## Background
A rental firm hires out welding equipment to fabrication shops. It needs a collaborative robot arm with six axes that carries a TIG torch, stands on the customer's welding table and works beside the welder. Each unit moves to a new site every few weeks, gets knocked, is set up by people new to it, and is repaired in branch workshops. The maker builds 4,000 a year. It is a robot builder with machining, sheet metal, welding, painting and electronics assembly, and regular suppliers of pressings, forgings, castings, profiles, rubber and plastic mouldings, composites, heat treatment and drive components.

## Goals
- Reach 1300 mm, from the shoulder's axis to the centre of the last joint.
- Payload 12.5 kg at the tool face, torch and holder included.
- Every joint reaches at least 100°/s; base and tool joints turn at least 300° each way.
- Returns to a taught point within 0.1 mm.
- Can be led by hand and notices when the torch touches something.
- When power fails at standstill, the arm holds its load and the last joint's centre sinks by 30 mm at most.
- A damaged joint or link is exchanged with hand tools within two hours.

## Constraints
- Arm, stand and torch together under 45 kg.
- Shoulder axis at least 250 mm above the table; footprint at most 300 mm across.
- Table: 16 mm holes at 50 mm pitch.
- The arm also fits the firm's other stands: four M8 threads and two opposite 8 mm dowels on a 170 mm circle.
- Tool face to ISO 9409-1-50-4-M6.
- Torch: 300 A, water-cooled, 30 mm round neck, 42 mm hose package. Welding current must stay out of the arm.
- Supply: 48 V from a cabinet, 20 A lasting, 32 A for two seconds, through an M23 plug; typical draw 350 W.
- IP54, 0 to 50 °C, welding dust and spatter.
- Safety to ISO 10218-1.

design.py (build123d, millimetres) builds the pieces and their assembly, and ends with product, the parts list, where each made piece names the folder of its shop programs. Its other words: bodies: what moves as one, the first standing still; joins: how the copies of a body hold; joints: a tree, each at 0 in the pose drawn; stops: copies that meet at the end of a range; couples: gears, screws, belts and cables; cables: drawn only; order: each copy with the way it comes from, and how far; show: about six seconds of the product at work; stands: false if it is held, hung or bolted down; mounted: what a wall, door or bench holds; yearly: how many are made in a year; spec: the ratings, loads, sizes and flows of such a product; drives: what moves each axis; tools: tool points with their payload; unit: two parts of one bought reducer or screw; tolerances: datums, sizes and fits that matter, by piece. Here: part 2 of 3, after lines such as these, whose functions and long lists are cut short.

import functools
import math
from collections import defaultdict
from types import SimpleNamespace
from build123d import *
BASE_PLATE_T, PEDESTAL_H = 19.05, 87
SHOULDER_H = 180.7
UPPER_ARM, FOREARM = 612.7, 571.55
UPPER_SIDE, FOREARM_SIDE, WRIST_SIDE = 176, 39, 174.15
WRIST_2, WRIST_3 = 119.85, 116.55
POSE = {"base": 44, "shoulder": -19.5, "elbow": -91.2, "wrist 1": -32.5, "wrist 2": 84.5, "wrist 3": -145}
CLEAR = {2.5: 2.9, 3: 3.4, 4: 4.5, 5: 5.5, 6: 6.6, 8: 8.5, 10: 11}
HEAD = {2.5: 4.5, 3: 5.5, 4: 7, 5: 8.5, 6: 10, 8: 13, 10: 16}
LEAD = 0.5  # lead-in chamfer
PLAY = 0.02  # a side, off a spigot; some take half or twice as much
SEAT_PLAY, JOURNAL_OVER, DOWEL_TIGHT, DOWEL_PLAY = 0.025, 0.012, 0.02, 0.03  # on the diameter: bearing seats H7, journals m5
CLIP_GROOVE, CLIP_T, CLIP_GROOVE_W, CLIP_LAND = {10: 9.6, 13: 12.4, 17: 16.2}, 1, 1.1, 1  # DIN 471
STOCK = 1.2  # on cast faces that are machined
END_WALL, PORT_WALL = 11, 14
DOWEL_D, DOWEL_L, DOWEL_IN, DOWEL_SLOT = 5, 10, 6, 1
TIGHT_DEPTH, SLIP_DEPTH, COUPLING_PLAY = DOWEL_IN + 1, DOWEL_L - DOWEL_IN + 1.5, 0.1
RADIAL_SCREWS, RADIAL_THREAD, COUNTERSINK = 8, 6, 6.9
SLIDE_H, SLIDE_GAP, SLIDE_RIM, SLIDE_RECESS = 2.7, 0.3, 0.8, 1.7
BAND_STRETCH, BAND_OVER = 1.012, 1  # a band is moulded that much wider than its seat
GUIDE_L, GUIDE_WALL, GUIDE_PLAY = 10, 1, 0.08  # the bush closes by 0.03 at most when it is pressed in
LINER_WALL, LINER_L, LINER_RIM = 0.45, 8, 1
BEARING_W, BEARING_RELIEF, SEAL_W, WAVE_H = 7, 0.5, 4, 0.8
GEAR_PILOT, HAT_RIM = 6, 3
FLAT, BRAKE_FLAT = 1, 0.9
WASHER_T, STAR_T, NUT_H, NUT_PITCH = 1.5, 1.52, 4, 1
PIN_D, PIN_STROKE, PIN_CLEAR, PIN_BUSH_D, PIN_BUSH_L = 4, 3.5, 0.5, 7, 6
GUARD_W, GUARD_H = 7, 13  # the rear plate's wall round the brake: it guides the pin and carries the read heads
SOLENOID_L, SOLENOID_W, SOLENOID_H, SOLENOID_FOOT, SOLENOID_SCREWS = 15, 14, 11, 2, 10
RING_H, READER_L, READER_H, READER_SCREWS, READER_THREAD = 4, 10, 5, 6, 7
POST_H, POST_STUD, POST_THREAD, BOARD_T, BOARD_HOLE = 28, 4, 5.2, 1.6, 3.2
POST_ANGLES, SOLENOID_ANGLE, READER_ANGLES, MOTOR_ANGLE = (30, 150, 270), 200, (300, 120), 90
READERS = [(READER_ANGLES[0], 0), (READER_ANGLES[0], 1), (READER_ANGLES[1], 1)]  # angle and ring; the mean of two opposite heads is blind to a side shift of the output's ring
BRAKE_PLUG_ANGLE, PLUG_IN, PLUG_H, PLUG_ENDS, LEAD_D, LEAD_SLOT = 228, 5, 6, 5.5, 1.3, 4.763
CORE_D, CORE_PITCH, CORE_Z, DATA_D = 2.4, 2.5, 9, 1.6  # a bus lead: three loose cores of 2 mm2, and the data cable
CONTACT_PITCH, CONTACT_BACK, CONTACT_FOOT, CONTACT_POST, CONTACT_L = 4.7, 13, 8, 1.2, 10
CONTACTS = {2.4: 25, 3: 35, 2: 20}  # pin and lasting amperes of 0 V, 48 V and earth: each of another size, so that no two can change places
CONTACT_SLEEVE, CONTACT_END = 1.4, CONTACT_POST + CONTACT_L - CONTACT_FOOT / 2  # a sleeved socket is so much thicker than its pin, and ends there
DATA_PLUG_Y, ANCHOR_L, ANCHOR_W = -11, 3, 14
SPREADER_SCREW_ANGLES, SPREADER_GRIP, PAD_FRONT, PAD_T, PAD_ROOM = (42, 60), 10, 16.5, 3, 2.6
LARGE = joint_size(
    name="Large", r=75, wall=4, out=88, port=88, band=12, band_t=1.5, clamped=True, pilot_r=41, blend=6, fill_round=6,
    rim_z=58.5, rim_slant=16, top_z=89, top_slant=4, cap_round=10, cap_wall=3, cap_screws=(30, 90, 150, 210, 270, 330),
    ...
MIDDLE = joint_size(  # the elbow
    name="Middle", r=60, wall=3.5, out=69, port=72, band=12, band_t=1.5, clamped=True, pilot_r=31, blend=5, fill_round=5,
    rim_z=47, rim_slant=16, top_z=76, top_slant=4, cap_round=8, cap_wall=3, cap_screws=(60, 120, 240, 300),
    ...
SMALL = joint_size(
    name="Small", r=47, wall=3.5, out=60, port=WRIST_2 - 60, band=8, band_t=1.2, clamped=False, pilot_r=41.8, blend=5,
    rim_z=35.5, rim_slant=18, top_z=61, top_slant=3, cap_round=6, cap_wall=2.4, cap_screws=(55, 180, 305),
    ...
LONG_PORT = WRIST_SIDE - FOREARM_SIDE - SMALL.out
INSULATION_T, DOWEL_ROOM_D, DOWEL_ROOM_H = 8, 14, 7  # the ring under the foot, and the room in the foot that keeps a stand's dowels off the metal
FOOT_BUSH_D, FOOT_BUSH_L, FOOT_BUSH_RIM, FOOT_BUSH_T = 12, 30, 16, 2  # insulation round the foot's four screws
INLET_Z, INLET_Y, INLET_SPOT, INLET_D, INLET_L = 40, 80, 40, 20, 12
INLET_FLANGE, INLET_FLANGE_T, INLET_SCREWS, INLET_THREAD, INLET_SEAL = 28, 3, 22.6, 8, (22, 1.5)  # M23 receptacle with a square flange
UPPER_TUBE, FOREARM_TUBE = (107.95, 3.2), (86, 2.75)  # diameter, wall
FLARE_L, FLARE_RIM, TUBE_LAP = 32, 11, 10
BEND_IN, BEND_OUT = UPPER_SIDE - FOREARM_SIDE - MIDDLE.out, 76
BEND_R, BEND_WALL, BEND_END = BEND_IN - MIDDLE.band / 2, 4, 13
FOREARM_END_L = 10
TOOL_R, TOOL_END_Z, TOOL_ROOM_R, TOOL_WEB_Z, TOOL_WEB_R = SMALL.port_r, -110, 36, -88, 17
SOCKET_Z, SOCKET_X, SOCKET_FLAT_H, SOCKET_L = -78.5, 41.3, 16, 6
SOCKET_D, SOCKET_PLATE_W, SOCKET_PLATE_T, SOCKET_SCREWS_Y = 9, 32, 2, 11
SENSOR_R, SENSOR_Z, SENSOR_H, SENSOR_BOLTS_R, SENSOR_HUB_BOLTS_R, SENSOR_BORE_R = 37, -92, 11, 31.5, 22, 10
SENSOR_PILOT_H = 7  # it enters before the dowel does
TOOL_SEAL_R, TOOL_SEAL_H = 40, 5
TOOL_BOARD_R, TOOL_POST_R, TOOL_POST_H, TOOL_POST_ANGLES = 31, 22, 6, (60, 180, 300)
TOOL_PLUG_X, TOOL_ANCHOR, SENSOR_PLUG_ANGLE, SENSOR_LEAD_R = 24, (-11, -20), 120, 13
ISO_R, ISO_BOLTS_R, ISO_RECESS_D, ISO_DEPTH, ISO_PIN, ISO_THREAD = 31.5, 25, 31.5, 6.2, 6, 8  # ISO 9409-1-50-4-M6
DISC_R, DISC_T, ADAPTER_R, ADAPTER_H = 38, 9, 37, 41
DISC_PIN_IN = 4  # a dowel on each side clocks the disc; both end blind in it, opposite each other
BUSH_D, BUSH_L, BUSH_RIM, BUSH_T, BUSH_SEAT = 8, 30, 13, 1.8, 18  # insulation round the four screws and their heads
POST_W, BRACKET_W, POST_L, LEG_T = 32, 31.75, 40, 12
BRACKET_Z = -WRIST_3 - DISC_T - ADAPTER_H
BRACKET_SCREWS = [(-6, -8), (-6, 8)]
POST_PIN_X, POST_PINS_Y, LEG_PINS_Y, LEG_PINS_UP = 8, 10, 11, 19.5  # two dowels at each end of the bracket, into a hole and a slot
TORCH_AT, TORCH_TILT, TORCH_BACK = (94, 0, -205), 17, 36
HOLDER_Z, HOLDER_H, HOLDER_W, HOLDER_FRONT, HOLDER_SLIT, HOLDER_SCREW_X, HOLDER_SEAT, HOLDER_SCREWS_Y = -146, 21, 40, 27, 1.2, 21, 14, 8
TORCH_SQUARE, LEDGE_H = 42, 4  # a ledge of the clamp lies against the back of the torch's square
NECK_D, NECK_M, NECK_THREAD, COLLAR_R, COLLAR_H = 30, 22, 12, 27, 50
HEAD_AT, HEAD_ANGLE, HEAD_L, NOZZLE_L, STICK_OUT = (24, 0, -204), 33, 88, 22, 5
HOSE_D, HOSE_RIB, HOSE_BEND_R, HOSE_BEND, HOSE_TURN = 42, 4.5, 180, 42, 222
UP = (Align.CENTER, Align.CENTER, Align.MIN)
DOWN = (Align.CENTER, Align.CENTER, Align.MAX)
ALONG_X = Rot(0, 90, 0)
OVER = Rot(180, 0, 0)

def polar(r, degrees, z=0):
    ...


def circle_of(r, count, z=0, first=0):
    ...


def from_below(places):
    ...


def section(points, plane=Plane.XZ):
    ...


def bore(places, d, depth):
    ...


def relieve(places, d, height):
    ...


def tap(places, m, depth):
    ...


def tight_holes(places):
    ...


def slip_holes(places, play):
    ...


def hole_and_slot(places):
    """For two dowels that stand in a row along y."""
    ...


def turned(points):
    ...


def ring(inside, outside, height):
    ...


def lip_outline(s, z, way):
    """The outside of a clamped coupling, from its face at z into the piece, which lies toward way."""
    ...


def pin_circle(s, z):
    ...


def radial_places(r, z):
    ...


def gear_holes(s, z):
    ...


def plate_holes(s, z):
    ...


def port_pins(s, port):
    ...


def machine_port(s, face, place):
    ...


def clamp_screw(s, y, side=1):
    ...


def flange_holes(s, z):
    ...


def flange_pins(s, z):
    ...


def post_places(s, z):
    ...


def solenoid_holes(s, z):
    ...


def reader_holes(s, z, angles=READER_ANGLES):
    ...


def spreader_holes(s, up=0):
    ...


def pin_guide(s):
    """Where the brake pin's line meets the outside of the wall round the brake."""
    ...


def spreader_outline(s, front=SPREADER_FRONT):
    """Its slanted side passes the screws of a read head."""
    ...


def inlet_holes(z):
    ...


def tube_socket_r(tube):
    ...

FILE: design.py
def flare_outline(s, tube):
    """A tube's flared end; z = 0 is the coupling's face."""
    outer, socket, spigot_r = tube[0] / 2, tube_socket_r(tube) - PLAY, s.spigot_r
    return [(spigot_r - 4, -s.spigot, -LEAD), (spigot_r, -s.spigot, -LEAD), (spigot_r, 0), *lip_outline(s, 0, 1), (s.port_r, s.band / 2), (s.port_r, FLARE_RIM, 3), (outer, FLARE_L - 5, 8),
            (outer, FLARE_L), (socket, FLARE_L), (socket, FLARE_L + TUBE_LAP, -LEAD), (socket - 2.5, FLARE_L + TUBE_LAP), (socket - 2.5, END_WALL, 4), (spigot_r - 4, END_WALL, -LEAD)]


def flare(s, tube):
    with BuildPart() as piece:
        revolve(section(flare_outline(s, tube)), Axis.Z)
        tight_holes(flange_pins(s, 0))
    return piece.part


def make_shoulder_flare():
    return flare(LARGE, UPPER_TUBE)


def make_elbow_flare():
    return flare(MIDDLE, UPPER_TUBE)


def make_forearm_flare():
    return flare(MIDDLE, FOREARM_TUBE)


def forearm_end_outline():
    """The forearm's spigot in wrist 1; z = 0 is the plane of its screws."""
    spigot_r, outer, socket, half = SMALL.spigot_r, FOREARM_TUBE[0] / 2, tube_socket_r(FOREARM_TUBE) - PLAY, SMALL.band / 2
    top, inner = FOREARM_END_L + TUBE_LAP, SMALL.pilot_r - RADIAL_THREAD
    return [(inner, -half, -LEAD), (spigot_r, -half, -LEAD), (spigot_r, half), (SMALL.seat_r, half), (SMALL.seat_r, half + 1), (outer, half + 3), (outer, FOREARM_END_L),
            (socket, FOREARM_END_L), (socket, top, -LEAD), (socket - 2.5, top), (socket - 2.5, half + 2), (inner, half)]


def make_forearm_end():
    with BuildPart() as piece:
        revolve(section(forearm_end_outline()), Axis.Z)
        bore(radial_places(SMALL.pilot_r, 0), 3, RADIAL_THREAD + 1)
    return piece.part


def bend_body(r, past_in, past_out):
    """A quarter turn from the elbow joint (+z) to the forearm (+x), run on straight at both ends."""
    with BuildPart() as body:
        with BuildSketch(Plane.XY.offset(BEND_R)):
            Circle(r)
        revolve(axis=Axis((BEND_R, 0, BEND_R), (0, -1, 0)), revolution_arc=90)
        extrude(body.faces().sort_by(Axis.Z)[-1], past_in)
        extrude(body.faces().sort_by(Axis.X)[-1], past_out)
    return body.part


def bend_core():
    room = bend_body(MIDDLE.port_r - BEND_WALL, 20, 20)
    with BuildPart() as core:
        add(room)
        split(bisect_by=Plane.XY.offset(BEND_IN - BEND_END), keep=Keep.BOTTOM)
        split(bisect_by=Plane.YZ.offset(BEND_OUT - BEND_END), keep=Keep.BOTTOM)
        fillet([edge for face in core.faces().filter_by(GeomType.PLANE) for edge in face.edges()], 2.5)
        with Locations(Pos(0, 0, BEND_IN - BEND_END - 1), ALONG_X * Pos(0, 0, BEND_OUT - BEND_END - 1)):
            Cylinder(MIDDLE.pilot_r - STOCK, 35, align=UP)
    return core.part


def make_elbow_bend():
    body, core = bend_body(MIDDLE.port_r, BEND_IN - BEND_R, BEND_OUT - BEND_R), bend_core()
    with BuildPart() as piece:
        add(body)
        add(core, mode=Mode.SUBTRACT)
        machine_port(MIDDLE, BEND_IN, Location())
        machine_port(MIDDLE, BEND_OUT, ALONG_X)
        slip_holes(pin_circle(MIDDLE, BEND_IN) + port_pins(MIDDLE, BEND_OUT), COUPLING_PLAY)
    return piece.part


# ================================================================ tool end
def tool_housing_outline():
    s, seal_z = SMALL, TOOL_END_Z + TOOL_SEAL_H
    return [(TOOL_SEAL_R, TOOL_END_Z, -LEAD), (TOOL_R, TOOL_END_Z, -1.5), (TOOL_R, s.collar_z - s.band), (s.seat_r, s.collar_z - s.band), (s.seat_r, s.collar_z, -0.3),
            (s.pilot_r, s.collar_z, -LEAD), (s.pilot_r, s.end_z - 1), (TOOL_ROOM_R, s.end_z - 5), (TOOL_ROOM_R, TOOL_WEB_Z), (TOOL_WEB_R, TOOL_WEB_Z, -LEAD), (TOOL_WEB_R, SENSOR_Z, -LEAD),
            (SENSOR_R, SENSOR_Z), (SENSOR_R, seal_z, -LEAD), (TOOL_SEAL_R, seal_z)]


def sensor_holes(z):
    return circle_of(SENSOR_BOLTS_R, 6, z, 30)


def hub_holes(z):
    return circle_of(SENSOR_HUB_BOLTS_R, 8, z, 22.5)


def tool_posts(z):
    return [Pos(polar(TOOL_POST_R, a, z)) for a in TOOL_POST_ANGLES]


SOCKET_AT = Pos(SOCKET_X, 0, SOCKET_Z) * ALONG_X
RIM_PIN, HUB_PIN = Pos(SENSOR_BOLTS_R, 0), Pos(-SENSOR_HUB_BOLTS_R, 0)  # a dowel clocks each side of the force sensor


def socket_holes(z):
    return [Pos(0, y, z) for y in (-SOCKET_SCREWS_Y, SOCKET_SCREWS_Y)]


def make_tool_housing():
    with BuildPart() as piece:
        revolve(section(tool_housing_outline()), Axis.Z)
        with Locations((SOCKET_X, 0, SOCKET_Z)):
            Box(10, 2 * TOOL_R, SOCKET_FLAT_H, align=(Align.MIN, Align.CENTER, Align.CENTER), mode=Mode.SUBTRACT)
        bore([SOCKET_AT], SOCKET_D + 0.2, SOCKET_L + 1)
        bore([SOCKET_AT * place for place in socket_holes(0)], 2.5, SOCKET_L + 2)
        bore(sensor_holes(TOOL_WEB_Z), CLEAR[4], TOOL_WEB_Z - SENSOR_Z)
        tight_holes([RIM_PIN * Pos(0, 0, TOOL_WEB_Z)])
        bore(tool_posts(TOOL_WEB_Z), 3, TOOL_WEB_Z - SENSOR_Z)
        with Locations(*radial_places(SMALL.seat_r, -SMALL.out)):
            CounterSinkHole(CLEAR[3] / 2, COUNTERSINK / 2, depth=4, counter_sink_angle=90)
    return piece.part


def tool_flange_outline():
    """z = 0 is the tool face, ISO 9409-1-50-4-M6."""
    top, pilot_r = WRIST_3 + SENSOR_Z - SENSOR_H, SENSOR_BORE_R - PLAY
    return [(ISO_RECESS_D / 2, 0, -LEAD), (ISO_R, 0, -LEAD), (ISO_R, top, -LEAD), (pilot_r, top), (pilot_r, top + SENSOR_PILOT_H, -LEAD), (0, top + SENSOR_PILOT_H), (0, ISO_DEPTH), (ISO_RECESS_D / 2, ISO_DEPTH)]


def iso_holes(z):
    return circle_of(ISO_BOLTS_R, 4, z, 45)


def make_tool_flange():
    with BuildPart() as piece:
        revolve(section(tool_flange_outline()), Axis.Z)
        tap(from_below(iso_holes(0)), 6, ISO_THREAD)
        relieve([Pos(ISO_BOLTS_R, 0, 0)], ISO_PIN, ISO_DEPTH + 1)
        tap(hub_holes(WRIST_3 + SENSOR_Z - SENSOR_H), 4, 7)
        tight_holes([HUB_PIN * Pos(0, 0, WRIST_3 + SENSOR_Z - SENSOR_H)])
    return piece.part


# ================================================================ torch holder
def disc_outline():
    """z = 0 lies on the tool face; a spigot on each side."""
    r = ISO_RECESS_D / 2 - PLAY
    return [(0, -DISC_T - 3), (r, -DISC_T - 3, -LEAD), (r, -DISC_T), (DISC_R, -DISC_T, -LEAD), (DISC_R, 0, -LEAD), (r, 0), (r, 3, -LEAD), (0, 3)]


def make_insulating_disc():
    with BuildPart() as piece:
        revolve(section(disc_outline()), Axis.Z)
        bore(iso_holes(0), BUSH_D + 0.1, DISC_T)
        bore([Pos(ISO_BOLTS_R, 0, 0)], ISO_PIN - DOWEL_TIGHT, DISC_PIN_IN + 1)
        relieve([Pos(-ISO_BOLTS_R, 0, -DISC_T)], DOWEL_D + DOWEL_PLAY, DISC_PIN_IN + 1)
    return piece.part


def adapter_outline():
    return [(0, -ADAPTER_H), (ADAPTER_R, -ADAPTER_H, -1), (ADAPTER_R, 0, -LEAD), (ISO_RECESS_D / 2, 0, -LEAD), (ISO_RECESS_D / 2, -4), (0, -4)]


def post_pins(z):
    return [Pos(POST_PIN_X, y, z) for y in (-POST_PINS_Y, POST_PINS_Y)]


def make_torch_adapter():
    with BuildPart() as piece:
        revolve(section(adapter_outline()), Axis.Z)
        bore(iso_holes(0), BUSH_D + 0.1, ADAPTER_H)
        relieve(iso_holes(-ADAPTER_H), BUSH_RIM + 0.5, BUSH_SEAT)
        tight_holes([Pos(-ISO_BOLTS_R, 0, 0)])
        tap([Pos(x, y, -ADAPTER_H) * OVER for x, y in BRACKET_SCREWS], 6, 12)
        hole_and_slot(from_below(post_pins(-ADAPTER_H)))
    return piece.part


TORCH_ON_TOOL = Pos(TORCH_AT) * Rot(0, TORCH_TILT, 0)


def bracket_outline():
    """In the tool's x and z: a post under the adapter, a knee, and a leg along the torch's back."""
    def leg(x, z):
        p = (TORCH_ON_TOOL * Pos(x, 0, z)).position
        return p.X, p.Z
    half, low = POST_W / 2, BRACKET_Z - POST_L
    return [(half, BRACKET_Z), (-half, BRACKET_Z), (-half, low, 3), (half - 10, low, 8), (*leg(-TORCH_BACK - LEG_T, -30), 8), (*leg(-TORCH_BACK - LEG_T, HOLDER_Z), 2),
            leg(-TORCH_BACK, HOLDER_Z), (*leg(-TORCH_BACK, -10), 6), (half, low + 16, 8)]


def holder_holes(x):
    return [Pos(x, y, HOLDER_Z + HOLDER_H / 2) * Rot(0, -90, 0) for y in (-HOLDER_SCREWS_Y, HOLDER_SCREWS_Y)]


LEG_PINS = [Pos(-TORCH_BACK, y, HOLDER_Z + LEG_PINS_UP) * ALONG_X for y in (-LEG_PINS_Y, LEG_PINS_Y)]
BRACKET_PINS = post_pins(BRACKET_Z) + [TORCH_ON_TOOL * place for place in LEG_PINS]


def make_torch_bracket():
    with BuildPart() as piece:
        extrude(section(bracket_outline()), BRACKET_W / 2, both=True)
        bore([Pos(x, y, BRACKET_Z) for x, y in BRACKET_SCREWS], CLEAR[6], POST_L)
        tight_holes(BRACKET_PINS)
        bore([TORCH_ON_TOOL * place for place in holder_holes(-TORCH_BACK - LEG_T)], CLEAR[5], LEG_T)
    return piece.part


def holder_outline():
    half = HOLDER_W / 2
    return [(-TORCH_BACK, -half, 2), (HOLDER_FRONT, -half, 2), (HOLDER_FRONT, half, 2), (-TORCH_BACK, half, 2)]


def holder_screw(y):
    return Pos(HOLDER_SCREW_X, y, HOLDER_Z + HOLDER_H / 2) * Rot(-90, 0, 0)


def make_torch_clamp():
    """A slit collar round the torch's neck, in the torch's coordinates."""
    with BuildPart() as piece:
        extrude(section(holder_outline(), Plane.XY.offset(HOLDER_Z)), HOLDER_H + LEDGE_H, dir=(0, 0, 1))
        with Locations((-TORCH_SQUARE / 2 - 2 * PLAY, 0, HOLDER_Z + HOLDER_H)):
            Box(2 * TORCH_SQUARE, HOLDER_W, LEDGE_H, align=(Align.MIN, Align.CENTER, Align.MIN), mode=Mode.SUBTRACT)
        relieve([Pos(0, 0, HOLDER_Z)], NECK_D + 2 * PLAY, HOLDER_H)
        with Locations((0, 0, HOLDER_Z)):
            Box(HOLDER_FRONT, HOLDER_SLIT, HOLDER_H, align=(Align.MIN, Align.CENTER, Align.MIN), mode=Mode.SUBTRACT)
        relieve([holder_screw(HOLDER_SEAT)], HEAD[5] + 0.5, HOLDER_W)
        bore([holder_screw(HOLDER_SEAT)], CLEAR[5], HOLDER_SEAT)
        bore([holder_screw(0)], 5, HOLDER_W)
        tap(holder_holes(-TORCH_BACK), 5, 14.5)
        hole_and_slot(from_below(LEG_PINS))
    return piece.part


# ================================================================ bought parts
def cap_screw(m, length):
    with BuildPart() as screw:
        Cylinder(HEAD[m] / 2, m, align=UP)
        Cylinder(m / 2, length, align=DOWN)
        chamfer(screw.edges().sort_by(Axis.Z)[-1], 0.1 * m)
        with BuildSketch(Plane.XY.offset(m)):
            RegularPolygon({2.5: 2, 3: 2.5, 4: 3, 5: 4, 6: 5, 8: 6, 10: 8}[m] / 2, 6, major_radius=False)
        extrude(amount=-0.55 * m, mode=Mode.SUBTRACT)
    return screw.part


def make_radial_screw():
    with BuildPart() as screw:
        revolve(section([(0, 0), (3.36, 0), (1.5, -1.86), (1.5, -8), (0, -8)]), Axis.Z)
        with BuildSketch():
            RegularPolygon(1, 6, major_radius=False)
        extrude(amount=-1.2, mode=Mode.SUBTRACT)
    return screw.part


def dowel(d, length):
    return turned([(0, 0), (d / 2, 0, -0.1 * d), (d / 2, length, -0.1 * d), (0, length)])


def post(height):
    with BuildPart() as piece:
        with BuildSketch():
            RegularPolygon(2.75, 6, major_radius=False)
        extrude(amount=height)
        Cylinder(1.5, POST_STUD, align=DOWN)
        bore([Pos(0, 0, height)], 3, POST_THREAD)
    return piece.part


def ball_track(s, gap):
    r, middle = s.bearing[0] / 2 + 1.92 + gap, BEARING_W / 2
    return [(r, 0), (r, middle - 1), (r + 1, middle), (r, middle + 1), (r, BEARING_W)]


def inner_ring(s):
    return turned([(s.bearing[0] / 2, 0), *ball_track(s, 0), (s.bearing[0] / 2, BEARING_W)])


def outer_ring(s):
    return turned([(s.bearing[1] / 2, 0), *ball_track(s, 0.05), (s.bearing[1] / 2, BEARING_W)])


def wave_washer(s):
    return ring(s.bearing[1] - 5.5, s.bearing[1] - 0.4, WAVE_H)


def friction_washer(s):
    """Steel, lined on the side of the star. The shaft's flat drives it, so that no torque reaches spring or nut."""
    with BuildPart() as piece:
        Cylinder(s.lining_r, WASHER_T, align=UP)
        with BuildSketch():
            Circle(s.thread / 2 + 0.05)
            with Locations((s.thread / 2 - BRAKE_FLAT + 0.03, 0)):
                Rectangle(s.thread, s.thread, align=(Align.MIN, Align.CENTER), mode=Mode.SUBTRACT)
        extrude(amount=WASHER_T, mode=Mode.SUBTRACT)
    return piece.part


def guide_bush(s):
    return ring(s.guide, s.guide + 2 * GUIDE_WALL + 0.05, GUIDE_L)


def encoder_ring(s, inside):
    """Its steel hub is pressed against a shoulder, as its maker asks (H6 on r6); two M3 holes take the puller when the joint is opened."""
    with BuildPart() as piece:
        revolve(section([(inside / 2, 0, -0.2), (s.ring_r, 0), (s.ring_r, RING_H), (inside / 2, RING_H)]), Axis.Z)
        bore(circle_of(s.ring_r - 4.5, 2, RING_H), 3, RING_H)
    return piece.part


def circlip(s):
    """DIN 471"""
    r, back = CLIP_GROOVE[s.output_ring_d] / 2, 2
    with BuildPart() as piece:
        with BuildSketch():
            with Locations((-back / 4, 0)):
                Circle(r + 0.75 * back)
            with Locations((r + 1.4, -2.1), (r + 1.4, 2.1)):
                Circle(1.5)
                Circle(0.75, mode=Mode.SUBTRACT)
            Circle(r, mode=Mode.SUBTRACT)
            Rectangle(2 * r, 1.4, align=(Align.MIN, Align.CENTER), mode=Mode.SUBTRACT)
        extrude(amount=CLIP_T)
    return piece.part


def cable_grommet(s):
    r = 1.03 * (s.tube[0] / 2 - s.tube[1])
    return turned([(r - 0.5, -1.2, 1.1), (r + 2, -1.2), (r + 2, 0), (r, 0), (r, 5, -0.2), (r - 0.5, 5)])


def mouth_liner(s):
    """It covers the turning edge of the cable tube; the board's guide over it keeps it in."""
    r, rim_r = s.tube[0] / 2 - s.tube[1] + 0.03, s.output_ring_d / 2 - 0.1
    return turned([(r - LINER_WALL, -LINER_L), (r, -LINER_L, -0.2), (r, 0), (rim_r, 0), (rim_r, LINER_RIM), (r - LINER_WALL, LINER_RIM, LINER_RIM)])


def cable_guide(board):
    """It stands still with the board and is narrower than the tube's liner, so that the wires bend over it and enter the turning tube straight."""
    way_r, r, low, top = board.way / 2, board.hole_r - 0.05, -1.4, BOARD_T + 1.2
    with BuildPart() as piece:
        revolve(section([(way_r, low, 0.6), (way_r + 1, low), (way_r + 1, BOARD_T), (r - 0.6, BOARD_T), (r - 0.6, low), (r - 0.2, low), (r + 0.4, -0.2), (r + 0.4, 0), (r, 0),
                         (r, BOARD_T), (r + 1, BOARD_T), (r + 1, top), (way_r, top, 2)]), Axis.Z)
        with Locations((0, 0, low)), PolarLocations(r, 8):
            Box(1.6, 1.5, BOARD_T - low, align=UP, mode=Mode.SUBTRACT)
    return piece.part


def thermal_pad(s):
    """As cut; the board squeezes it by an eighth, and the gate drivers sink into it."""
    with BuildPart() as piece:
        extrude(section(spreader_outline(s, PAD_FRONT), Plane.XY), PAD_T, dir=(0, 0, 1))
    return piece.part


def make_foot_bush():
    """Its rim lies under the screw's head, and it ends 2 above the stand. At 8 N m on the screw the rim sees 66 MPa of shear; the usual 25 would break it."""
    return turned([(4.1, -FOOT_BUSH_L), (FOOT_BUSH_D / 2, -FOOT_BUSH_L), (FOOT_BUSH_D / 2, 0), (FOOT_BUSH_RIM / 2, 0), (FOOT_BUSH_RIM / 2, FOOT_BUSH_T), (4.1, FOOT_BUSH_T)])


def make_insulating_bush():
    """Its cup stands 10 past the screw's head."""
    cup_r, top = HEAD[6] / 2 + 0.2, BUSH_SEAT - 0.2
    return turned([(3.1, -BUSH_L), (BUSH_D / 2, -BUSH_L), (BUSH_D / 2, 0), (BUSH_RIM / 2, 0), (BUSH_RIM / 2, top), (cup_r, top), (cup_r, BUSH_T), (3.1, BUSH_T)])


def lip_seal(inside, outside, height):
    """As sold: the lip is under the shaft's size, the rim over the bore's."""
    lip, back, outer = 0.489 * inside, inside / 2 + 1, outside / 2 + 0.1
    return turned([(lip, 0), (outer, 0), (outer, height), (outer - 1, height), (outer - 1, 1.2), (back, 1.2), (back, height - 1), (lip, height - 1)])


def raceway(s, gap):
    """The ring of crossed rollers, seen in section."""
    z, half = (s.face_z + s.gear_step + s.seat_z - HAT_RIM) / 2 + 2, s.gear / 7
    return [(s.output_r + gap, z - half), (s.output_r + gap - half, z), (s.output_r + gap, z + half)]


def circular_spline(s):
    """The rigid ring of 202 teeth: inner ring of the main bearing, and the gear's output."""
    top, teeth_end = s.seat_z - HAT_RIM - 1, s.cam_z + s.cam_w
    with BuildPart() as piece:
        revolve(section([(s.pitch_r + 1, s.face_z), (s.output_r, s.face_z), *raceway(s, 0), (s.output_r, top), (s.pitch_r + 1, top), (s.pitch_r + 1, teeth_end),
                         (s.pitch_r + 0.1, teeth_end), (s.pitch_r + 0.1, s.cam_z), (s.pitch_r + 1, s.cam_z)]), Axis.Z)
        bore(flange_holes(s, s.face_z), s.m, 2 * s.m + 1)
    return piece.part


def main_bearing(s):
    low, top = s.face_z + s.gear_step, s.seat_z - HAT_RIM
    with BuildPart() as piece:
        revolve(section([(s.gear_r - 0.01, top), (s.gear_r - 0.01, low), (s.output_r + 0.05, low), *raceway(s, 0.05), (s.output_r + 0.05, top)]), Axis.Z)
        bore(gear_holes(s, low), s.m + 0.5, s.gear_l)
    return piece.part


def flexspline(s):
    """The thin hat of 200 teeth, bolted at its rim."""
    brim, rim_r, wall = s.seat_z - HAT_RIM, s.gear_bolts_r - s.m, 0.6
    with BuildPart() as piece:
        revolve(section([(s.pitch_r - wall, s.cam_z), (s.pitch_r, s.cam_z), (s.pitch_r, brim), (s.gear_r - 0.01, brim), (s.gear_r - 0.01, s.seat_z, -LEAD), (rim_r, s.seat_z), (rim_r, brim + wall),
                         (s.pitch_r - wall, brim + wall)]), Axis.Z)
        bore(gear_holes(s, brim), s.m + 0.5, HAT_RIM)
    return piece.part


def wave_generator(s):
    with BuildPart() as piece:
        Cylinder(s.pitch_r - 0.65, s.cam_w, align=UP)
        with BuildSketch():
            Circle(s.cam_d / 2)
            with Locations((s.cam_d / 2 - FLAT + 0.02, 0)):
                Rectangle(s.cam_d, s.cam_d, align=(Align.MIN, Align.CENTER), mode=Mode.SUBTRACT)
        extrude(amount=s.cam_w, mode=Mode.SUBTRACT)
        bore([Pos(0, 0, s.cam_w)], s.cam_d + 0.6, 1.5)
    return piece.part


def stator(s):
    """18 wound teeth in a laminated yoke; z = 0 is the underside of the stack."""
    with BuildPart() as piece:
        revolve(section([(s.gap_r + 0.25, 0), (s.stator_r - 0.025, 0, -LEAD), (s.stator_r - 0.025, s.stack), (s.gap_r + 0.25, s.stack)]), Axis.Z)
        with BuildSketch(Plane.XY.offset(-s.winding + 1)):
            with PolarLocations(s.lead_r - 0.5, 18, MOTOR_ANGLE):
                Rectangle(s.stator_r - s.gap_r - 4.5, 0.33 * s.gap_r)
        extrude(amount=s.stack + 2 * s.winding - 2.5)
    return piece.part


def rotor(s):
    """16 magnets on a steel sleeve."""
    with BuildPart() as piece:
        revolve(section([(s.rotor_d / 2, 0, -LEAD), (s.gap_r - 0.25, 0), (s.gap_r - 0.25, s.stack), (s.rotor_d / 2, s.stack)]), Axis.Z)
        with PolarLocations(s.gap_r, 16):
            Box(5, 1, s.stack, align=UP, mode=Mode.SUBTRACT)
    return piece.part


def disc_spring(s):
    """As the nut presses it, by three quarters of its cone: there 0.1 of wear costs 7% of its force at most."""
    inner, outer = s.thread / 2 + 0.1, s.lining_r
    return turned([(inner, s.disc_h), (inner, s.disc_h - s.disc_t), (outer - 0.8, 0), (outer, 0), (outer, s.disc_t), (inner + 0.8, s.disc_h)])


def brake_nut(s):
    with BuildPart() as nut:
        Cylinder(s.thread / 2 + 4.5, NUT_H, align=UP)
        relieve([Pos()], s.thread, NUT_H)
        with PolarLocations(s.thread / 2 + 4.5, 4):
            Box(3.5, 4, NUT_H, align=UP, mode=Mode.SUBTRACT)
    return nut.part


PIN_Z = 3 + WASHER_T + STAR_T / 2


def make_brake_solenoid():
    """Its pin points to -x; a spring inside pushes it out when the coil is off."""
    with BuildPart() as piece:
        Box(SOLENOID_L, SOLENOID_W, SOLENOID_H, align=(Align.MIN, Align.CENTER, Align.MIN))
        Box(6, 2 * SOLENOID_SCREWS + 5, SOLENOID_FOOT, align=(Align.MIN, Align.CENTER, Align.MIN))
        relieve([Pos(3, y, 0) for y in (-SOLENOID_SCREWS, SOLENOID_SCREWS)], CLEAR[2.5], SOLENOID_FOOT)
        relieve([Pos(0, 0, PIN_Z) * ALONG_X], PIN_D + 0.1, 6)
        relieve([Pos(5, 0, PIN_Z) * ALONG_X], PIN_D + 2.1, PIN_STROKE + 4)
    return piece.part


def make_brake_pin():
    """The bush in the rear plate takes the star's blow; the solenoid only shifts the pin."""
    tip, r = PIN_CLEAR - GUARD_W - 1.5, PIN_D / 2 - PLAY
    return turned([(0, tip), (r, tip, -0.2), (r, 5 + PIN_STROKE), (PIN_D / 2 + 1, 5 + PIN_STROKE), (PIN_D / 2 + 1, 9 + PIN_STROKE), (0, 9 + PIN_STROKE)])


def make_encoder_reader():
    with BuildPart() as piece:
        Box(READER_L, 2 * READER_SCREWS + 6, READER_H, align=(Align.MIN, Align.CENTER, Align.MIN))
        relieve([Pos(6, y, 0) for y in (-READER_SCREWS, READER_SCREWS)], CLEAR[2.5], READER_H)
    return piece.part


def connector(width, length, height):
    """A header with its keyed plug in it."""
    with BuildPart() as piece:
        Box(width - 1.5, length, height / 2, align=UP)
        with Locations((0, 0, height / 2)):
            Box(width, length - 1, height / 2, align=UP)
    return piece.part


def motor_connector(board):
    return connector(board.plug_w, 3 * board.pitch + PLUG_ENDS, board.plug_h)


def make_data_connector():
    """The plug is 6.5 across its corners, and goes through a hollow joint first."""
    with BuildPart() as piece:
        Box(7, 4.25, 4, align=UP)
        Box(5, 4.15, PLUG_H, align=UP)
    return piece.part


def bus_contact(pin):
    """An angled pin that stands on the board, with the lead's round in-line socket on it; the core leaves along +x."""
    with BuildPart() as piece:
        Box(CONTACT_FOOT, 2, 1, align=UP)
        with Locations(((CONTACT_POST - CONTACT_FOOT) / 2, 0)):
            Box(CONTACT_POST, 3, CORE_Z + 1.5, align=UP)
        with Locations(Pos(CONTACT_END, 0, CORE_Z) * ALONG_X):
            Cylinder((pin + CONTACT_SLEEVE) / 2, CONTACT_L, align=DOWN)
    return piece.part

def make_cable_anchor():
    """With its tie drawn tight round the three cores and the data cable."""
    with BuildPart() as piece:
        Box(ANCHOR_L, ANCHOR_W, CORE_Z + 4.5, align=UP)
        with Locations((0, 0, CORE_Z - CORE_D / 2)):
            Box(ANCHOR_L, 2 * CONTACT_PITCH + CORE_D, CORE_D + DATA_D, align=UP, mode=Mode.SUBTRACT)
    return piece.part


def make_tool_socket():
    with BuildPart() as piece:
        with BuildSketch():
            RectangleRounded(SOCKET_FLAT_H - 1, SOCKET_PLATE_W, 5)
        extrude(amount=SOCKET_PLATE_T)
        revolve(section([(0, -SOCKET_L), (SOCKET_D / 2, -SOCKET_L, -LEAD), (SOCKET_D / 2, 0), (6, 0), (6, 4, -LEAD), (SOCKET_D / 2, 4), (SOCKET_D / 2, 9), (0, 9)]), Axis.Z)
        bore([Pos(0, 0, 9)], 7, 4)
        bore(socket_holes(SOCKET_PLATE_T), CLEAR[2.5], SOCKET_PLATE_T)
    return piece.part


def make_base_connector():
    """Four screws hold its flange against the plug's torque, and squeeze the O-ring under it by a quarter."""
    inside, cord = INLET_SEAL
    with BuildPart() as piece:
        with BuildSketch():
            RectangleRounded(INLET_FLANGE, INLET_FLANGE, 2.7)
        extrude(amount=INLET_FLANGE_T)
        revolve(section([(0, -INLET_L), (INLET_D / 2 - 0.1, -INLET_L, -LEAD), (INLET_D / 2 - 0.1, 0), (11.5, 0), (11.5, 26, -LEAD), (0, 26)]), Axis.Z)
        with BuildSketch():
            Circle(inside / 2 + 1.4 * cord)
            Circle(inside / 2, mode=Mode.SUBTRACT)
        extrude(amount=0.75 * cord, mode=Mode.SUBTRACT)
        bore([Pos(0, 0, 26)], 17, 13)
        bore(inlet_holes(INLET_FLANGE_T), CLEAR[3], INLET_FLANGE_T)
    return piece.part


def o_ring(inside, cord):
    with BuildPart() as piece:
        Torus((inside + cord) / 2, cord / 2)
    return piece.part


def make_force_sensor():
    """Its rim is screwed to the tool housing, its hub to the tool flange; z = 0 is its top."""
    with BuildPart() as piece:
        revolve(section([(SENSOR_BORE_R, -0.5), (27, -0.5), (27, 0), (SENSOR_R - 0.02, 0, -LEAD), (SENSOR_R - 0.02, 1 - SENSOR_H), (27, 1 - SENSOR_H), (27, -SENSOR_H), (SENSOR_BORE_R, -SENSOR_H, -LEAD)]), Axis.Z)
        bore(sensor_holes(0), 4, 9)
        bore(hub_holes(0), HEAD[4] + 0.5, 4.7)
        bore(hub_holes(0), CLEAR[4], SENSOR_H)
        for place in (RIM_PIN, HUB_PIN * Pos(0, 0, -SENSOR_H) * OVER):  # radial slots: the pilots centre it, and the dowels only clock it
            with BuildSketch(Plane(place)):
                SlotCenterToCenter(DOWEL_SLOT, DOWEL_D + DOWEL_PLAY)
            extrude(amount=-TIGHT_DEPTH, mode=Mode.SUBTRACT)
    return piece.part


TORCH_SHELL = [(-COLLAR_H, 47, 56, 14), (-68, 48, 54, 8), (-70, 52, 54, 5), (-100, 48, 50, 6),
               *[(HOLDER_Z + HOLDER_H + up, TORCH_SQUARE, TORCH_SQUARE, 6) for up in (LEDGE_H + 1, 0)]]
TORCH_EARS = [(-33, -17), (33, -17), (33, -39), (-28, -114), (28, -114)]
TORCH_FACE_SCREWS = [(-24, -56), (24, -56)]
TORCH_BUTTON, TORCH_OUTLET = Pos(COLLAR_R - 4, 0, -26) * ALONG_X, Pos(20, -12, -64) * ALONG_X
TORCH_STUD = Pos(22, 0, -55) * ALONG_X
TORCH_HEAD = Pos(HEAD_AT) * Rot(0, HEAD_ANGLE, 0)


def torch_screw_places():
    return [Pos(6, y, z) * ALONG_X for y, z in TORCH_EARS] + [Pos(14, y, z) * ALONG_X for y, z in TORCH_FACE_SCREWS]


def loft_rows(rows):
    """Through rounded rectangles: height, depth, width and corner radius."""
    sketches = []
    for z, depth, width, corner in rows:
        with BuildSketch(Plane.XY.offset(z)) as sketch:
            RectangleRounded(depth, width, corner)
        sketches.append(sketch.sketch)
    loft(sketches, ruled=True)


def make_torch_body():
    with BuildPart() as piece:
        revolve(section([(0, 0), (COLLAR_R, 0, 1.5), (COLLAR_R, -COLLAR_H + 4), (COLLAR_R - 4, -COLLAR_H), (NECK_D / 2, -COLLAR_H), (NECK_D / 2, HOLDER_Z - 0.5), (NECK_M / 2, HOLDER_Z - 0.5),
                         (NECK_M / 2, HOLDER_Z - 0.5 - NECK_THREAD), (0, HOLDER_Z - 0.5 - NECK_THREAD)]), Axis.Z)
        loft_rows(TORCH_SHELL)
        for side in (1, -1):  # the seam between the two halves of the shell
            floor = [(COLLAR_R, 0), (COLLAR_R, -COLLAR_H + 4), *[(width / 2, z) for z, _, width, _ in TORCH_SHELL]]
            seam = [*[(side * (y - 0.6), z) for y, z in floor], (side * 2 * COLLAR_R, floor[-1][1]), (side * 2 * COLLAR_R, 0)]
            extrude(section(seam, Plane.YZ), 0.3, both=True, mode=Mode.SUBTRACT)
        with BuildSketch(Plane.YZ):
            for y, z in TORCH_EARS:
                with Locations((0.75 * y, z)):
                    SlotCenterToCenter(abs(y) / 2, 10)
        extrude(amount=6, both=True)
        with Locations(TORCH_STUD):
            Cylinder(1.8, 2.5, align=UP)
        bore([Pos()], HOSE_D, 15)
        relieve(torch_screw_places(), 8, 15)
        bore(torch_screw_places(), 4, 11)
        relieve([TORCH_BUTTON], 14, 6)
        relieve([TORCH_OUTLET], 12, 8)
    return piece.part


def make_torch_neck():
    ribs = [corner for z in (-60, -68, -76) for corner in ((11, z), (10, z - 1), (10, z - 2), (11, z - 3))]
    head = [(0, 0), (14, 0, 2), (14, -26, 3), (10, -34), (10, -52), (11, -54), *ribs, (11, -HEAD_L, 3), (6, -HEAD_L), (6, -HEAD_L - 8), (0, -HEAD_L - 8)]
    with BuildPart() as piece:
        loft_rows([(HOLDER_Z - 0.5, 36, 36, 4), (-170, 35, 35, 5), (-174, 31, 32, 9), (-212, 36, 35, 12), (-228, 24, 26, 11)])
        revolve(section(head, Plane(TORCH_HEAD * Plane.XZ.location)), Axis.Z.located(TORCH_HEAD))
        bore([Pos(0, 0, HOLDER_Z - 0.5)], NECK_M, NECK_THREAD + 1)
        bore([TORCH_HEAD], 10, 9)
        relieve([TORCH_HEAD], 21, 25)
        relieve([TORCH_HEAD * Pos(0, 0, -HEAD_L - 8)], 2.4, 35)
    return piece.part


def make_torch_nozzle():
    return turned([(6, 0), (9, 0), (9, -14, 6), (7, -NOZZLE_L), (4.8, -NOZZLE_L), (4.8, -12), (6, -9)])


def make_torch_electrode():
    return turned([(0, 0), (0.2, 0), (1.2, 4), (1.2, 50), (0, 50)])


def make_torch_back_cap():
    with BuildPart() as piece:
        revolve(section([(0, -8), (5, -8), (5, 0), (10, 0), (10, 3, 0.8), (8, 3, 0.8), (8, 1), (0, 1)]), Axis.Z)  # a raised rim round a finger bar
        Box(17, 2.4, 2.8, rotation=(0, 0, 45), align=UP)
    return piece.part


def make_guiding_button():
    return turned([(0, 0), (7, 0), (7, 7, 1.5), (0, 7)])


def make_wire_feed_outlet():
    return turned([(3.5, 0), (6, 0), (6, 12, -LEAD), (3.5, 12)])


def make_hose_end():
    """The corrugated conduit, where it stands stiff out of the torch."""
    about, ribs = Axis((HOSE_BEND_R, 0, 0), (0, 1, 0)), round(math.radians(HOSE_BEND) * HOSE_BEND_R / HOSE_RIB)
    with BuildPart() as piece:
        with BuildSketch():
            Circle(HOSE_D / 2 - 2)
        revolve(axis=about, revolution_arc=HOSE_BEND)
        Cylinder(HOSE_D / 2, 15, align=DOWN)
        with Locations(*[along_hose((k + 0.6) * HOSE_BEND / ribs) for k in range(ribs)]):
            Cylinder(HOSE_D / 2, 0.55 * HOSE_RIB)
    return piece.part


def along_hose(degrees):
    return Pos(HOSE_BEND_R, 0, 0) * Rot(0, degrees, 0) * Pos(-HOSE_BEND_R, 0, 0)


# ================================================================ where each copy stands
PEDESTAL = Pos(0, 0, BASE_PLATE_T)
FOOT = PEDESTAL * Pos(0, 0, PEDESTAL_H + INSULATION_T)
BASE_OUT = FOOT * Pos(0, 0, SHOULDER_H)
BASE = BASE_OUT * Rot(0, 0, 90 + POSE["base"])
SHOULDER_OUT = BASE * Pos(UPPER_SIDE, 0, 0) * ALONG_X
SHOULDER = SHOULDER_OUT * Rot(0, 0, 180 + POSE["shoulder"])
ELBOW = SHOULDER * Pos(UPPER_ARM, 0, 0) * Rot(0, 0, 180)
ELBOW_OUT = ELBOW * Rot(0, 0, 180 + POSE["elbow"])
BEND = ELBOW_OUT * Pos(0, 0, FOREARM_SIDE - UPPER_SIDE)
WRIST_A = BEND * Pos(FOREARM, 0, 0) * Rot(0, 180, 0)
WRIST_A_OUT = WRIST_A * Rot(0, 0, 180 + POSE["wrist 1"])
WRIST_B = WRIST_A_OUT * Pos(0, 0, FOREARM_SIDE - WRIST_SIDE) * Rot(0, -90, 0)
WRIST_B_OUT = WRIST_B * Rot(0, 0, POSE["wrist 2"])
WRIST_C = WRIST_B_OUT * Pos(0, 0, -WRIST_2) * Rot(0, -90, 0)
TOOL = WRIST_C * Rot(0, 0, POSE["wrist 3"])
TOOL_BOARD = TOOL * Pos(0, 0, TOOL_WEB_Z + TOOL_POST_H + BOARD_T)
TOOL_LEAD = TOOL_BOARD * Pos(TOOL_ANCHOR) * Rot(0, 0, 180)
TORCH = TOOL * TORCH_ON_TOOL
HOSE_END = TORCH * Rot(0, 0, HOSE_TURN)

AXES = [SimpleNamespace(name=name, size=size, port=port, at=at, out=out, link=link, output=output, sign=sign) for name, size, port, at, out, link, output, sign in [
    # name, size, length of the port, housing's place, output's place, housing's link, output's link, +1 if the output leads outward
    ("base", LARGE, LARGE.port, BASE, BASE_OUT, "shoulder link", "foot", -1),
    ("shoulder", LARGE, LARGE.port, SHOULDER, SHOULDER_OUT, "upper arm", "shoulder link", -1),
    ("elbow", MIDDLE, MIDDLE.port, ELBOW, ELBOW_OUT, "upper arm", "forearm", 1),
    ("wrist 1", SMALL, SMALL.port, WRIST_A, WRIST_A_OUT, "forearm", "wrist 1 link", 1),
    ("wrist 2", SMALL, LONG_PORT, WRIST_B, WRIST_B_OUT, "wrist 1 link", "wrist 2 link", 1),
    ("wrist 3", SMALL, SMALL.port, WRIST_C, TOOL, "wrist 2 link", "tool end", 1)]]

places, bodies, joins = defaultdict(list), defaultdict(list, foot=[]), []
X, Y, Z, MINUS_X, MINUS_Z = (1, 0, 0), (0, 1, 0), (0, 0, 1), (-1, 0, 0), (0, 0, -1)


def point(frame, at=(0, 0, 0)):
    return [round(v, 4) for v in (frame * Pos(at)).position]


def way(frame, along=Z):
    return [round(v, 7) for v in (frame * Pos(along)).position - frame.position]


def copies(piece, body, where):
    """Notes a copy of the piece at each place, and gives their names."""
    names = []
    for place in where:
        places[piece].append(place)
        names.append(f"{piece}-{len(places[piece])}")
    bodies[body] += names
    return names


def put(names, frame, along=Z, travel=150):
    return {"put": list(names), "from": way(frame, along), "travel": travel}


def fit(steps, piece, body, place, along=Z, travel=150, join=None):
    """One copy, which comes in from that side of its own place; join: the copy that holds it, and how."""
    name, = copies(piece, body, [place])
    steps.append(put([name], place, along, travel) if steps else {"put": [name]})
    if join:
        joins.append([name, *join])
    return name


def fasten(steps, piece, body, frame, where, travel=120):
    """Screws, pins or washers that all come from one side."""
    steps.append(put(copies(piece, body, [frame * place for place in where]), frame * where[0], Z, travel))


def screw(m, length):
    return f"Screw M{m}x{length}, thread lock"


def press_pins(steps, body, frame, holes, into):
    fasten(steps, "Dowel", body, frame, [hole * Pos(0, 0, -DOWEL_IN) for hole in holes], 20)
    joins.extend([name, into, "press"] for name in steps[-1]["put"])


def build_rotor(axis):
    s, at, n, spin, steps = axis.size, axis.at, axis.size.name, f"{axis.name} rotor", []
    shaft = fit(steps, f"{n} motor shaft", spin, at)
    fit(steps, f"{n} guide bush", spin, at * Pos(0, 0, s.guide_z), travel=30, join=(shaft, "press"))
    axis.rotor = fit(steps, f"{n} motor rotor", spin, at * Pos(0, 0, s.stack_z), join=(shaft, "glue"))
    outer = []
    for z, along in ((s.front_z, MINUS_Z), (s.rear_z, Z)):
        rings = copies(f"{n} bearing inner ring", spin, [at * Pos(0, 0, z)]) + copies(f"{n} bearing outer ring", axis.link, [at * Pos(0, 0, z)])
        steps.append(put(rings, at, along))
        joins.append([rings[0], shaft, "press"])
        outer.append(rings[1])
    return shaft, outer, steps


def build_output(axis):
    s, n, steps = axis.size, axis.size.name, []
    flange = fit(steps, f"{n} output flange", axis.output, axis.out)
    tube = fit(steps, f"{n} cable tube", axis.output, axis.out * Pos(0, 0, s.tube_z), join=(flange, "glue"))
    fit(steps, f"{n} flange seal", axis.output, axis.out * Pos(0, 0, s.face_z + 2 - SEAL_W), join=(flange, "press"))
    fit(steps, f"{n} cable grommet", axis.output, axis.out * Pos(0, 0, s.end_z), MINUS_Z, 20, (flange, "press"))
    if s.clamped:
        press_pins(steps, axis.output, axis.out, flange_pins(s, -s.out), flange)
    return tube, steps


def lead_end(anchor):
    """Piece and place of all that a bus lead ends in; it leaves its anchor along +x."""
    return [*[(f"Bus contact {pin}", anchor * Pos(-CONTACT_BACK, k * CONTACT_PITCH)) for k, pin in enumerate(CONTACTS, -1)], ("Data connector", anchor * Pos(-CONTACT_BACK, DATA_PLUG_Y)), ("Cable anchor", anchor)]


def sockets(s):
    """Piece and place of each connector on a drive board."""
    b, top = s.board, Pos(0, 0, s.board_z + BOARD_T)
    at_rim = [("Brake", BRAKE_PLUG_ANGLE), *[("Encoder", a) for a in b.encoder_plugs]]
    return [*lead_end(top * Pos(b.port_x, 0)), *lead_end(top * Pos(b.tube_x, 0)), (f"{b.name} motor connector", top * Rot(0, 0, MOTOR_ANGLE) * Pos(b.motor_y, 0)),
            *[(f"{kind} connector", top * Rot(0, 0, a) * Pos(b.r - PLUG_IN, 0)) for kind, a in at_rim]]


def build_rear_plate(axis):
    s, at, steps = axis.size, axis.at, []
    plate = fit(steps, f"{s.name} rear plate", axis.link, at)
    fit(steps, "Brake pin bush", axis.link, at * pin_guide(s) * Pos(0, 0, -GUARD_W), travel=40, join=(plate, "press"))
    axis.solenoid_at = at * Rot(0, 0, SOLENOID_ANGLE) * Pos(s.solenoid_r, 0, s.plate_z)
    axis.brake = copies("Brake solenoid", axis.link, [axis.solenoid_at]) + copies("Brake pin", f"{axis.name} brake pin", [axis.solenoid_at * Pos(0, 0, PIN_Z) * ALONG_X])
    steps.append(put(axis.brake, axis.solenoid_at, X, 40))
    fasten(steps, screw(2.5, 6), axis.link, at, solenoid_holes(s, s.plate_z + SOLENOID_FOOT))
    return {"group": f"{axis.name} rear plate", "steps": steps}


def build_joint(axis):
    """One joint unit, from its bare housing to its board."""
    s, at, n, link, spin, steps = axis.size, axis.at, axis.size.name, axis.link, f"{axis.name} rotor", []
    level = lambda z: at * Pos(0, 0, z)
    case = fit(steps, "Long housing" if axis.port == LONG_PORT else f"{n} housing", link, at)
    # motor
    axis.stator = fit(steps, f"{n} motor stator", link, level(s.stack_z), join=(case, "glue"))
    shaft, outer_rings, rotor_steps = build_rotor(axis)
    steps += [{"group": spin, "steps": rotor_steps}, put([f"@{spin}"], at, Z, 180)]
    fit(steps, f"{n} wave washer", link, level(s.rear_z + BEARING_W))
    steps += [build_rear_plate(axis), put([f"@{axis.name} rear plate"], at)]
    joins.append([outer_rings[0], case, "glue"])  # the rear bearing floats under the wave washer
    fasten(steps, screw(s.plate_m, 2 * s.plate_m + 4), link, at, plate_holes(s, s.plate_z))
    # gear and output
    fit(steps, f"{n} shaft seal", link, level(s.seat_z + SEAL_W) * OVER, join=(case, "press"))
    axis.cam, = copies(f"{n} wave generator", spin, [level(s.cam_z)])
    splines = copies(f"{n} flexspline", link, [at]) + copies(f"{n} circular spline", axis.output, [axis.out])
    axis.driven = splines[axis.sign > 0]
    steps.append(put([axis.cam, *splines, *copies(f"{n} crossed roller bearing", link, [at])], at, MINUS_Z, 70))
    joins.append([axis.cam, shaft, "glue"])
    fasten(steps, screw(s.m, s.gear_screw), link, at, gear_holes(s, s.face_z + s.gear_step))
    tube, output_steps = build_output(axis)
    steps += [{"group": f"{axis.name} output", "steps": output_steps}, put([f"@{axis.name} output"], at, MINUS_Z)]
    fasten(steps, screw(s.m, s.flange_screw), axis.output, axis.out, flange_holes(s, s.head_z), 40)
    fit(steps, f"{n} sliding ring", link, level(s.slide_z), MINUS_Z, 30)
    # brake: the nut and the disc spring set the torque at which the star slips
    fit(steps, f"{n} friction washer", spin, level(s.brake_z))
    axis.clutch = [fit(steps, f"{n} brake star", f"{axis.name} brake star", level(s.star_z) * Rot(0, 0, SOLENOID_ANGLE)), fit(steps, f"{n} friction washer", spin, level(s.star_z + STAR_T))]
    fit(steps, f"{n} disc spring", spin, level(s.disc_z))
    fit(steps, f"{n} brake nut", spin, level(s.disc_z + s.disc_h))
    # encoders: each head is set against a feeler on its ring
    fit(steps, f"{n} motor encoder ring", spin, level(s.ring_z), join=(shaft, "press"))
    fit(steps, f"{n} output encoder ring", axis.output, level(s.ring_z + READER_H), join=(tube, "press"))
    fit(steps, f"{n} circlip", axis.output, level(s.clip_z), travel=20, join=(tube, "snap"))
    fit(steps, f"{n} mouth liner", axis.output, level(s.tube_z + s.tube_l), travel=20, join=(tube, "press"))
    fasten(steps, "Reader spacer", link, at, reader_holes(s, s.plate_z + GUARD_H, READER_ANGLES[1:]))
    for angle, k in READERS:
        fit(steps, "Encoder reader", link, at * Rot(0, 0, angle) * Pos(s.reader_r, 0, s.plate_z + GUARD_H + k * READER_H))
    fasten(steps, screw(2.5, 16), link, at, reader_holes(s, s.plate_z + GUARD_H + 2 * READER_H))
    # drive board
    if s.board.cooled:
        spreader = fit(steps, f"{n} heat spreader", link, at)
        fasten(steps, screw(2.5, 16), link, at, spreader_holes(s, SPREADER_GRIP))
        fit(steps, f"{n} thermal pad", link, level(s.board_z - PAD_ROOM), join=(spreader, "glue"))
    fasten(steps, "Board standoff", link, at, post_places(s, s.plate_z))
    card = []
    board = fit(card, f"{s.board.name} drive board", link, level(s.board_z))
    fit(card, f"{s.board.name} cable guide", link, level(s.board_z), travel=20, join=(board, "snap"))
    for piece, place in sockets(s):
        fit(card, piece, link, at * place, travel=60, join=(board, "solder"))
    steps += [{"group": f"{axis.name} board", "steps": card}, put([f"@{axis.name} board"], at, Z, 80)]
    fasten(steps, screw(3, 6), link, at, post_places(s, s.board_z + BOARD_T))
    return {"group": f"{axis.name} joint", "steps": steps}


def couple(steps, s, frame, body, port, room=SLIDE_GAP):
    """Closes the coupling whose face is the frame's XY plane, and stretches the band over it; room: what the band has beyond its seat."""
    if s.clamped:
        halves = [frame * Rot(0, 0, a) for a in (90, 270)]
        for half in halves:
            fit(steps, f"{s.name} clamp", body, half, Y, 100, (port, "clamp"))
        for half in halves:
            fasten(steps, screw(s.clamp_m, s.clamp_screw), body, half, [clamp_screw(s, s.clamp_seat)], 50)
    else:
        for place in radial_places(s.seat_r - (COUNTERSINK - 6.72) / 2, 0):
            fasten(steps, "Countersunk screw, thread lock", body, frame, [place], 15)
    name, = copies(f"{s.name} band", body, [frame * Pos(0, 0, (room - s.band - BAND_OVER) / 2)])
    steps.append({"put": [name], "in_place": "opened"})  # a closed ring: it waits on the barrel, and is stretched over the finished coupling
    if not s.clamped:
        joins.append([name, port, "press"])  # its own stretch holds it


def build_tube(name, body, tube, ends):
    """A tube with its two ends, each a piece and its place. They are welded on as blanks and the seams dressed flush;
    both couplings are then turned and drilled on the weldment, which sets them in line"""
    steps = []
    middle = fit(steps, name, body, tube)
    welded = [fit(steps, piece, body, place, MINUS_Z, 30, (middle, "weld")) for piece, place, _ in ends]
    for end, (_, place, s) in zip(welded, ends):
        if s.clamped:
            press_pins(steps, body, place, flange_pins(s, 0), end)
    return {"group": name.lower(), "steps": steps}


def build_tool_end():
    body, sensor, card, steps, board_z = "tool end", [], [], [], TOOL_WEB_Z + TOOL_POST_H
    flange = fit(sensor, "Tool flange", body, TOOL * Pos(0, 0, -WRIST_3))
    press_pins(sensor, body, TOOL, [HUB_PIN * Pos(0, 0, SENSOR_Z - SENSOR_H)], flange)
    fit(sensor, "Force sensor", body, TOOL * Pos(0, 0, SENSOR_Z), travel=30)
    fasten(sensor, screw(4, 12), body, TOOL, hub_holes(SENSOR_Z - 4.7), 30)
    case = fit(steps, "Tool housing", body, TOOL)
    fit(steps, "Dowel", body, TOOL * RIM_PIN * Pos(0, 0, TOOL_WEB_Z - DOWEL_L), MINUS_Z, 30, (case, "press"))
    steps += [{"group": "sensor", "steps": sensor}, put(["@sensor"], TOOL, MINUS_Z, 40)]
    fasten(steps, screw(4, 12), body, TOOL, sensor_holes(TOOL_WEB_Z), 60)
    fit(steps, "Tool seal", body, TOOL * Pos(0, 0, TOOL_END_Z), MINUS_Z, 20, (case, "press"))
    fit(steps, "Tool socket", body, TOOL * SOCKET_AT, travel=20)
    fasten(steps, screw(2.5, 6), body, TOOL * SOCKET_AT, socket_holes(SOCKET_PLATE_T), 20)
    fasten(steps, "Tool board standoff", body, TOOL, tool_posts(TOOL_WEB_Z), 60)
    board = fit(card, "Tool board", body, TOOL * Pos(0, 0, board_z))
    plugs = [("Tool line connector", TOOL_BOARD * Pos(TOOL_PLUG_X, 0)), ("Sensor connector", TOOL_BOARD * Rot(0, 0, SENSOR_PLUG_ANGLE) * Pos(TOOL_BOARD_R - PLUG_IN, 0))]
    for piece, place in lead_end(TOOL_LEAD) + plugs:
        fit(card, piece, body, place, travel=20, join=(board, "solder"))
    steps += [{"group": "tool board", "steps": card}, put(["@tool board"], TOOL, Z, 60)]
    fasten(steps, screw(3, 6), body, TOOL, tool_posts(board_z + BOARD_T), 40)
    return {"group": "tool end", "steps": steps}


def build_torch(order):
    body, torch, insulation, pinned, arm, adapter_z = "tool end", [], [], [], [], -WRIST_3 - DISC_T
    disc = fit(insulation, "Insulating disc", body, TOOL * Pos(0, 0, -WRIST_3))
    fit(insulation, "Tool dowel", body, TOOL * Pos(ISO_BOLTS_R, 0, -WRIST_3 - DISC_PIN_IN), travel=20, join=(disc, "press"))  # and shut in between two blind holes
    order += [{"group": "insulation", "steps": insulation}, put(["@insulation"], TOOL, MINUS_Z, 20)]
    adapter = fit(pinned, "Torch adapter", body, TOOL * Pos(0, 0, adapter_z))
    press_pins(pinned, body, TOOL, [Pos(-ISO_BOLTS_R, 0, adapter_z)], adapter)
    order += [{"group": "adapter", "steps": pinned}, put(["@adapter"], TOOL, MINUS_Z, 20)]
    fasten(order, "Insulating bush", body, TOOL, from_below(iso_holes(BRACKET_Z + BUSH_SEAT)), 50)
    fasten(order, screw(6, 40), body, TOOL, from_below(iso_holes(BRACKET_Z + BUSH_SEAT - BUSH_T)), 70)
    bracket = fit(arm, "Torch bracket", body, TOOL)
    press_pins(arm, body, TOOL, post_pins(BRACKET_Z), bracket)
    press_pins(arm, body, TORCH, LEG_PINS, bracket)
    order += [{"group": "bracket", "steps": arm}, put(["@bracket"], TOOL, MINUS_Z, 20)]
    fasten(order, screw(6, 50), body, TOOL, [Pos(x, y, BRACKET_Z - POST_L) * OVER for x, y in BRACKET_SCREWS], 52)
    holder = fit(torch, "Torch clamp", body, TORCH)
    fit(torch, "Torch body", body, TORCH, travel=40, join=(holder, "clamp"))
    fasten(torch, screw(5, 25), body, TORCH, [holder_screw(HOLDER_SEAT)], 40)
    fit(torch, "Torch neck", body, TORCH, MINUS_Z, 30)
    fit(torch, "Torch electrode", body, TORCH * TORCH_HEAD * Pos(0, 0, -HEAD_L - NOZZLE_L - STICK_OUT), MINUS_Z, 60)
    fit(torch, "Torch nozzle", body, TORCH * TORCH_HEAD * Pos(0, 0, -HEAD_L), MINUS_Z, 50)
    fit(torch, "Torch back cap", body, TORCH * TORCH_HEAD, travel=20)
    fit(torch, "Hose end", body, HOSE_END, travel=30)
    fit(torch, "Guiding button", body, TORCH * TORCH_BUTTON, travel=20)
    fit(torch, "Wire feed outlet", body, TORCH * TORCH_OUTLET, travel=20)
    fasten(torch, "Torch screw", body, TORCH, torch_screw_places(), 40)
    order += [{"group": "torch", "steps": torch}, put(["@torch"], TORCH, X, 60)]
    fasten(order, screw(5, 25), body, TORCH, holder_holes(-TORCH_BACK - LEG_T), 40)
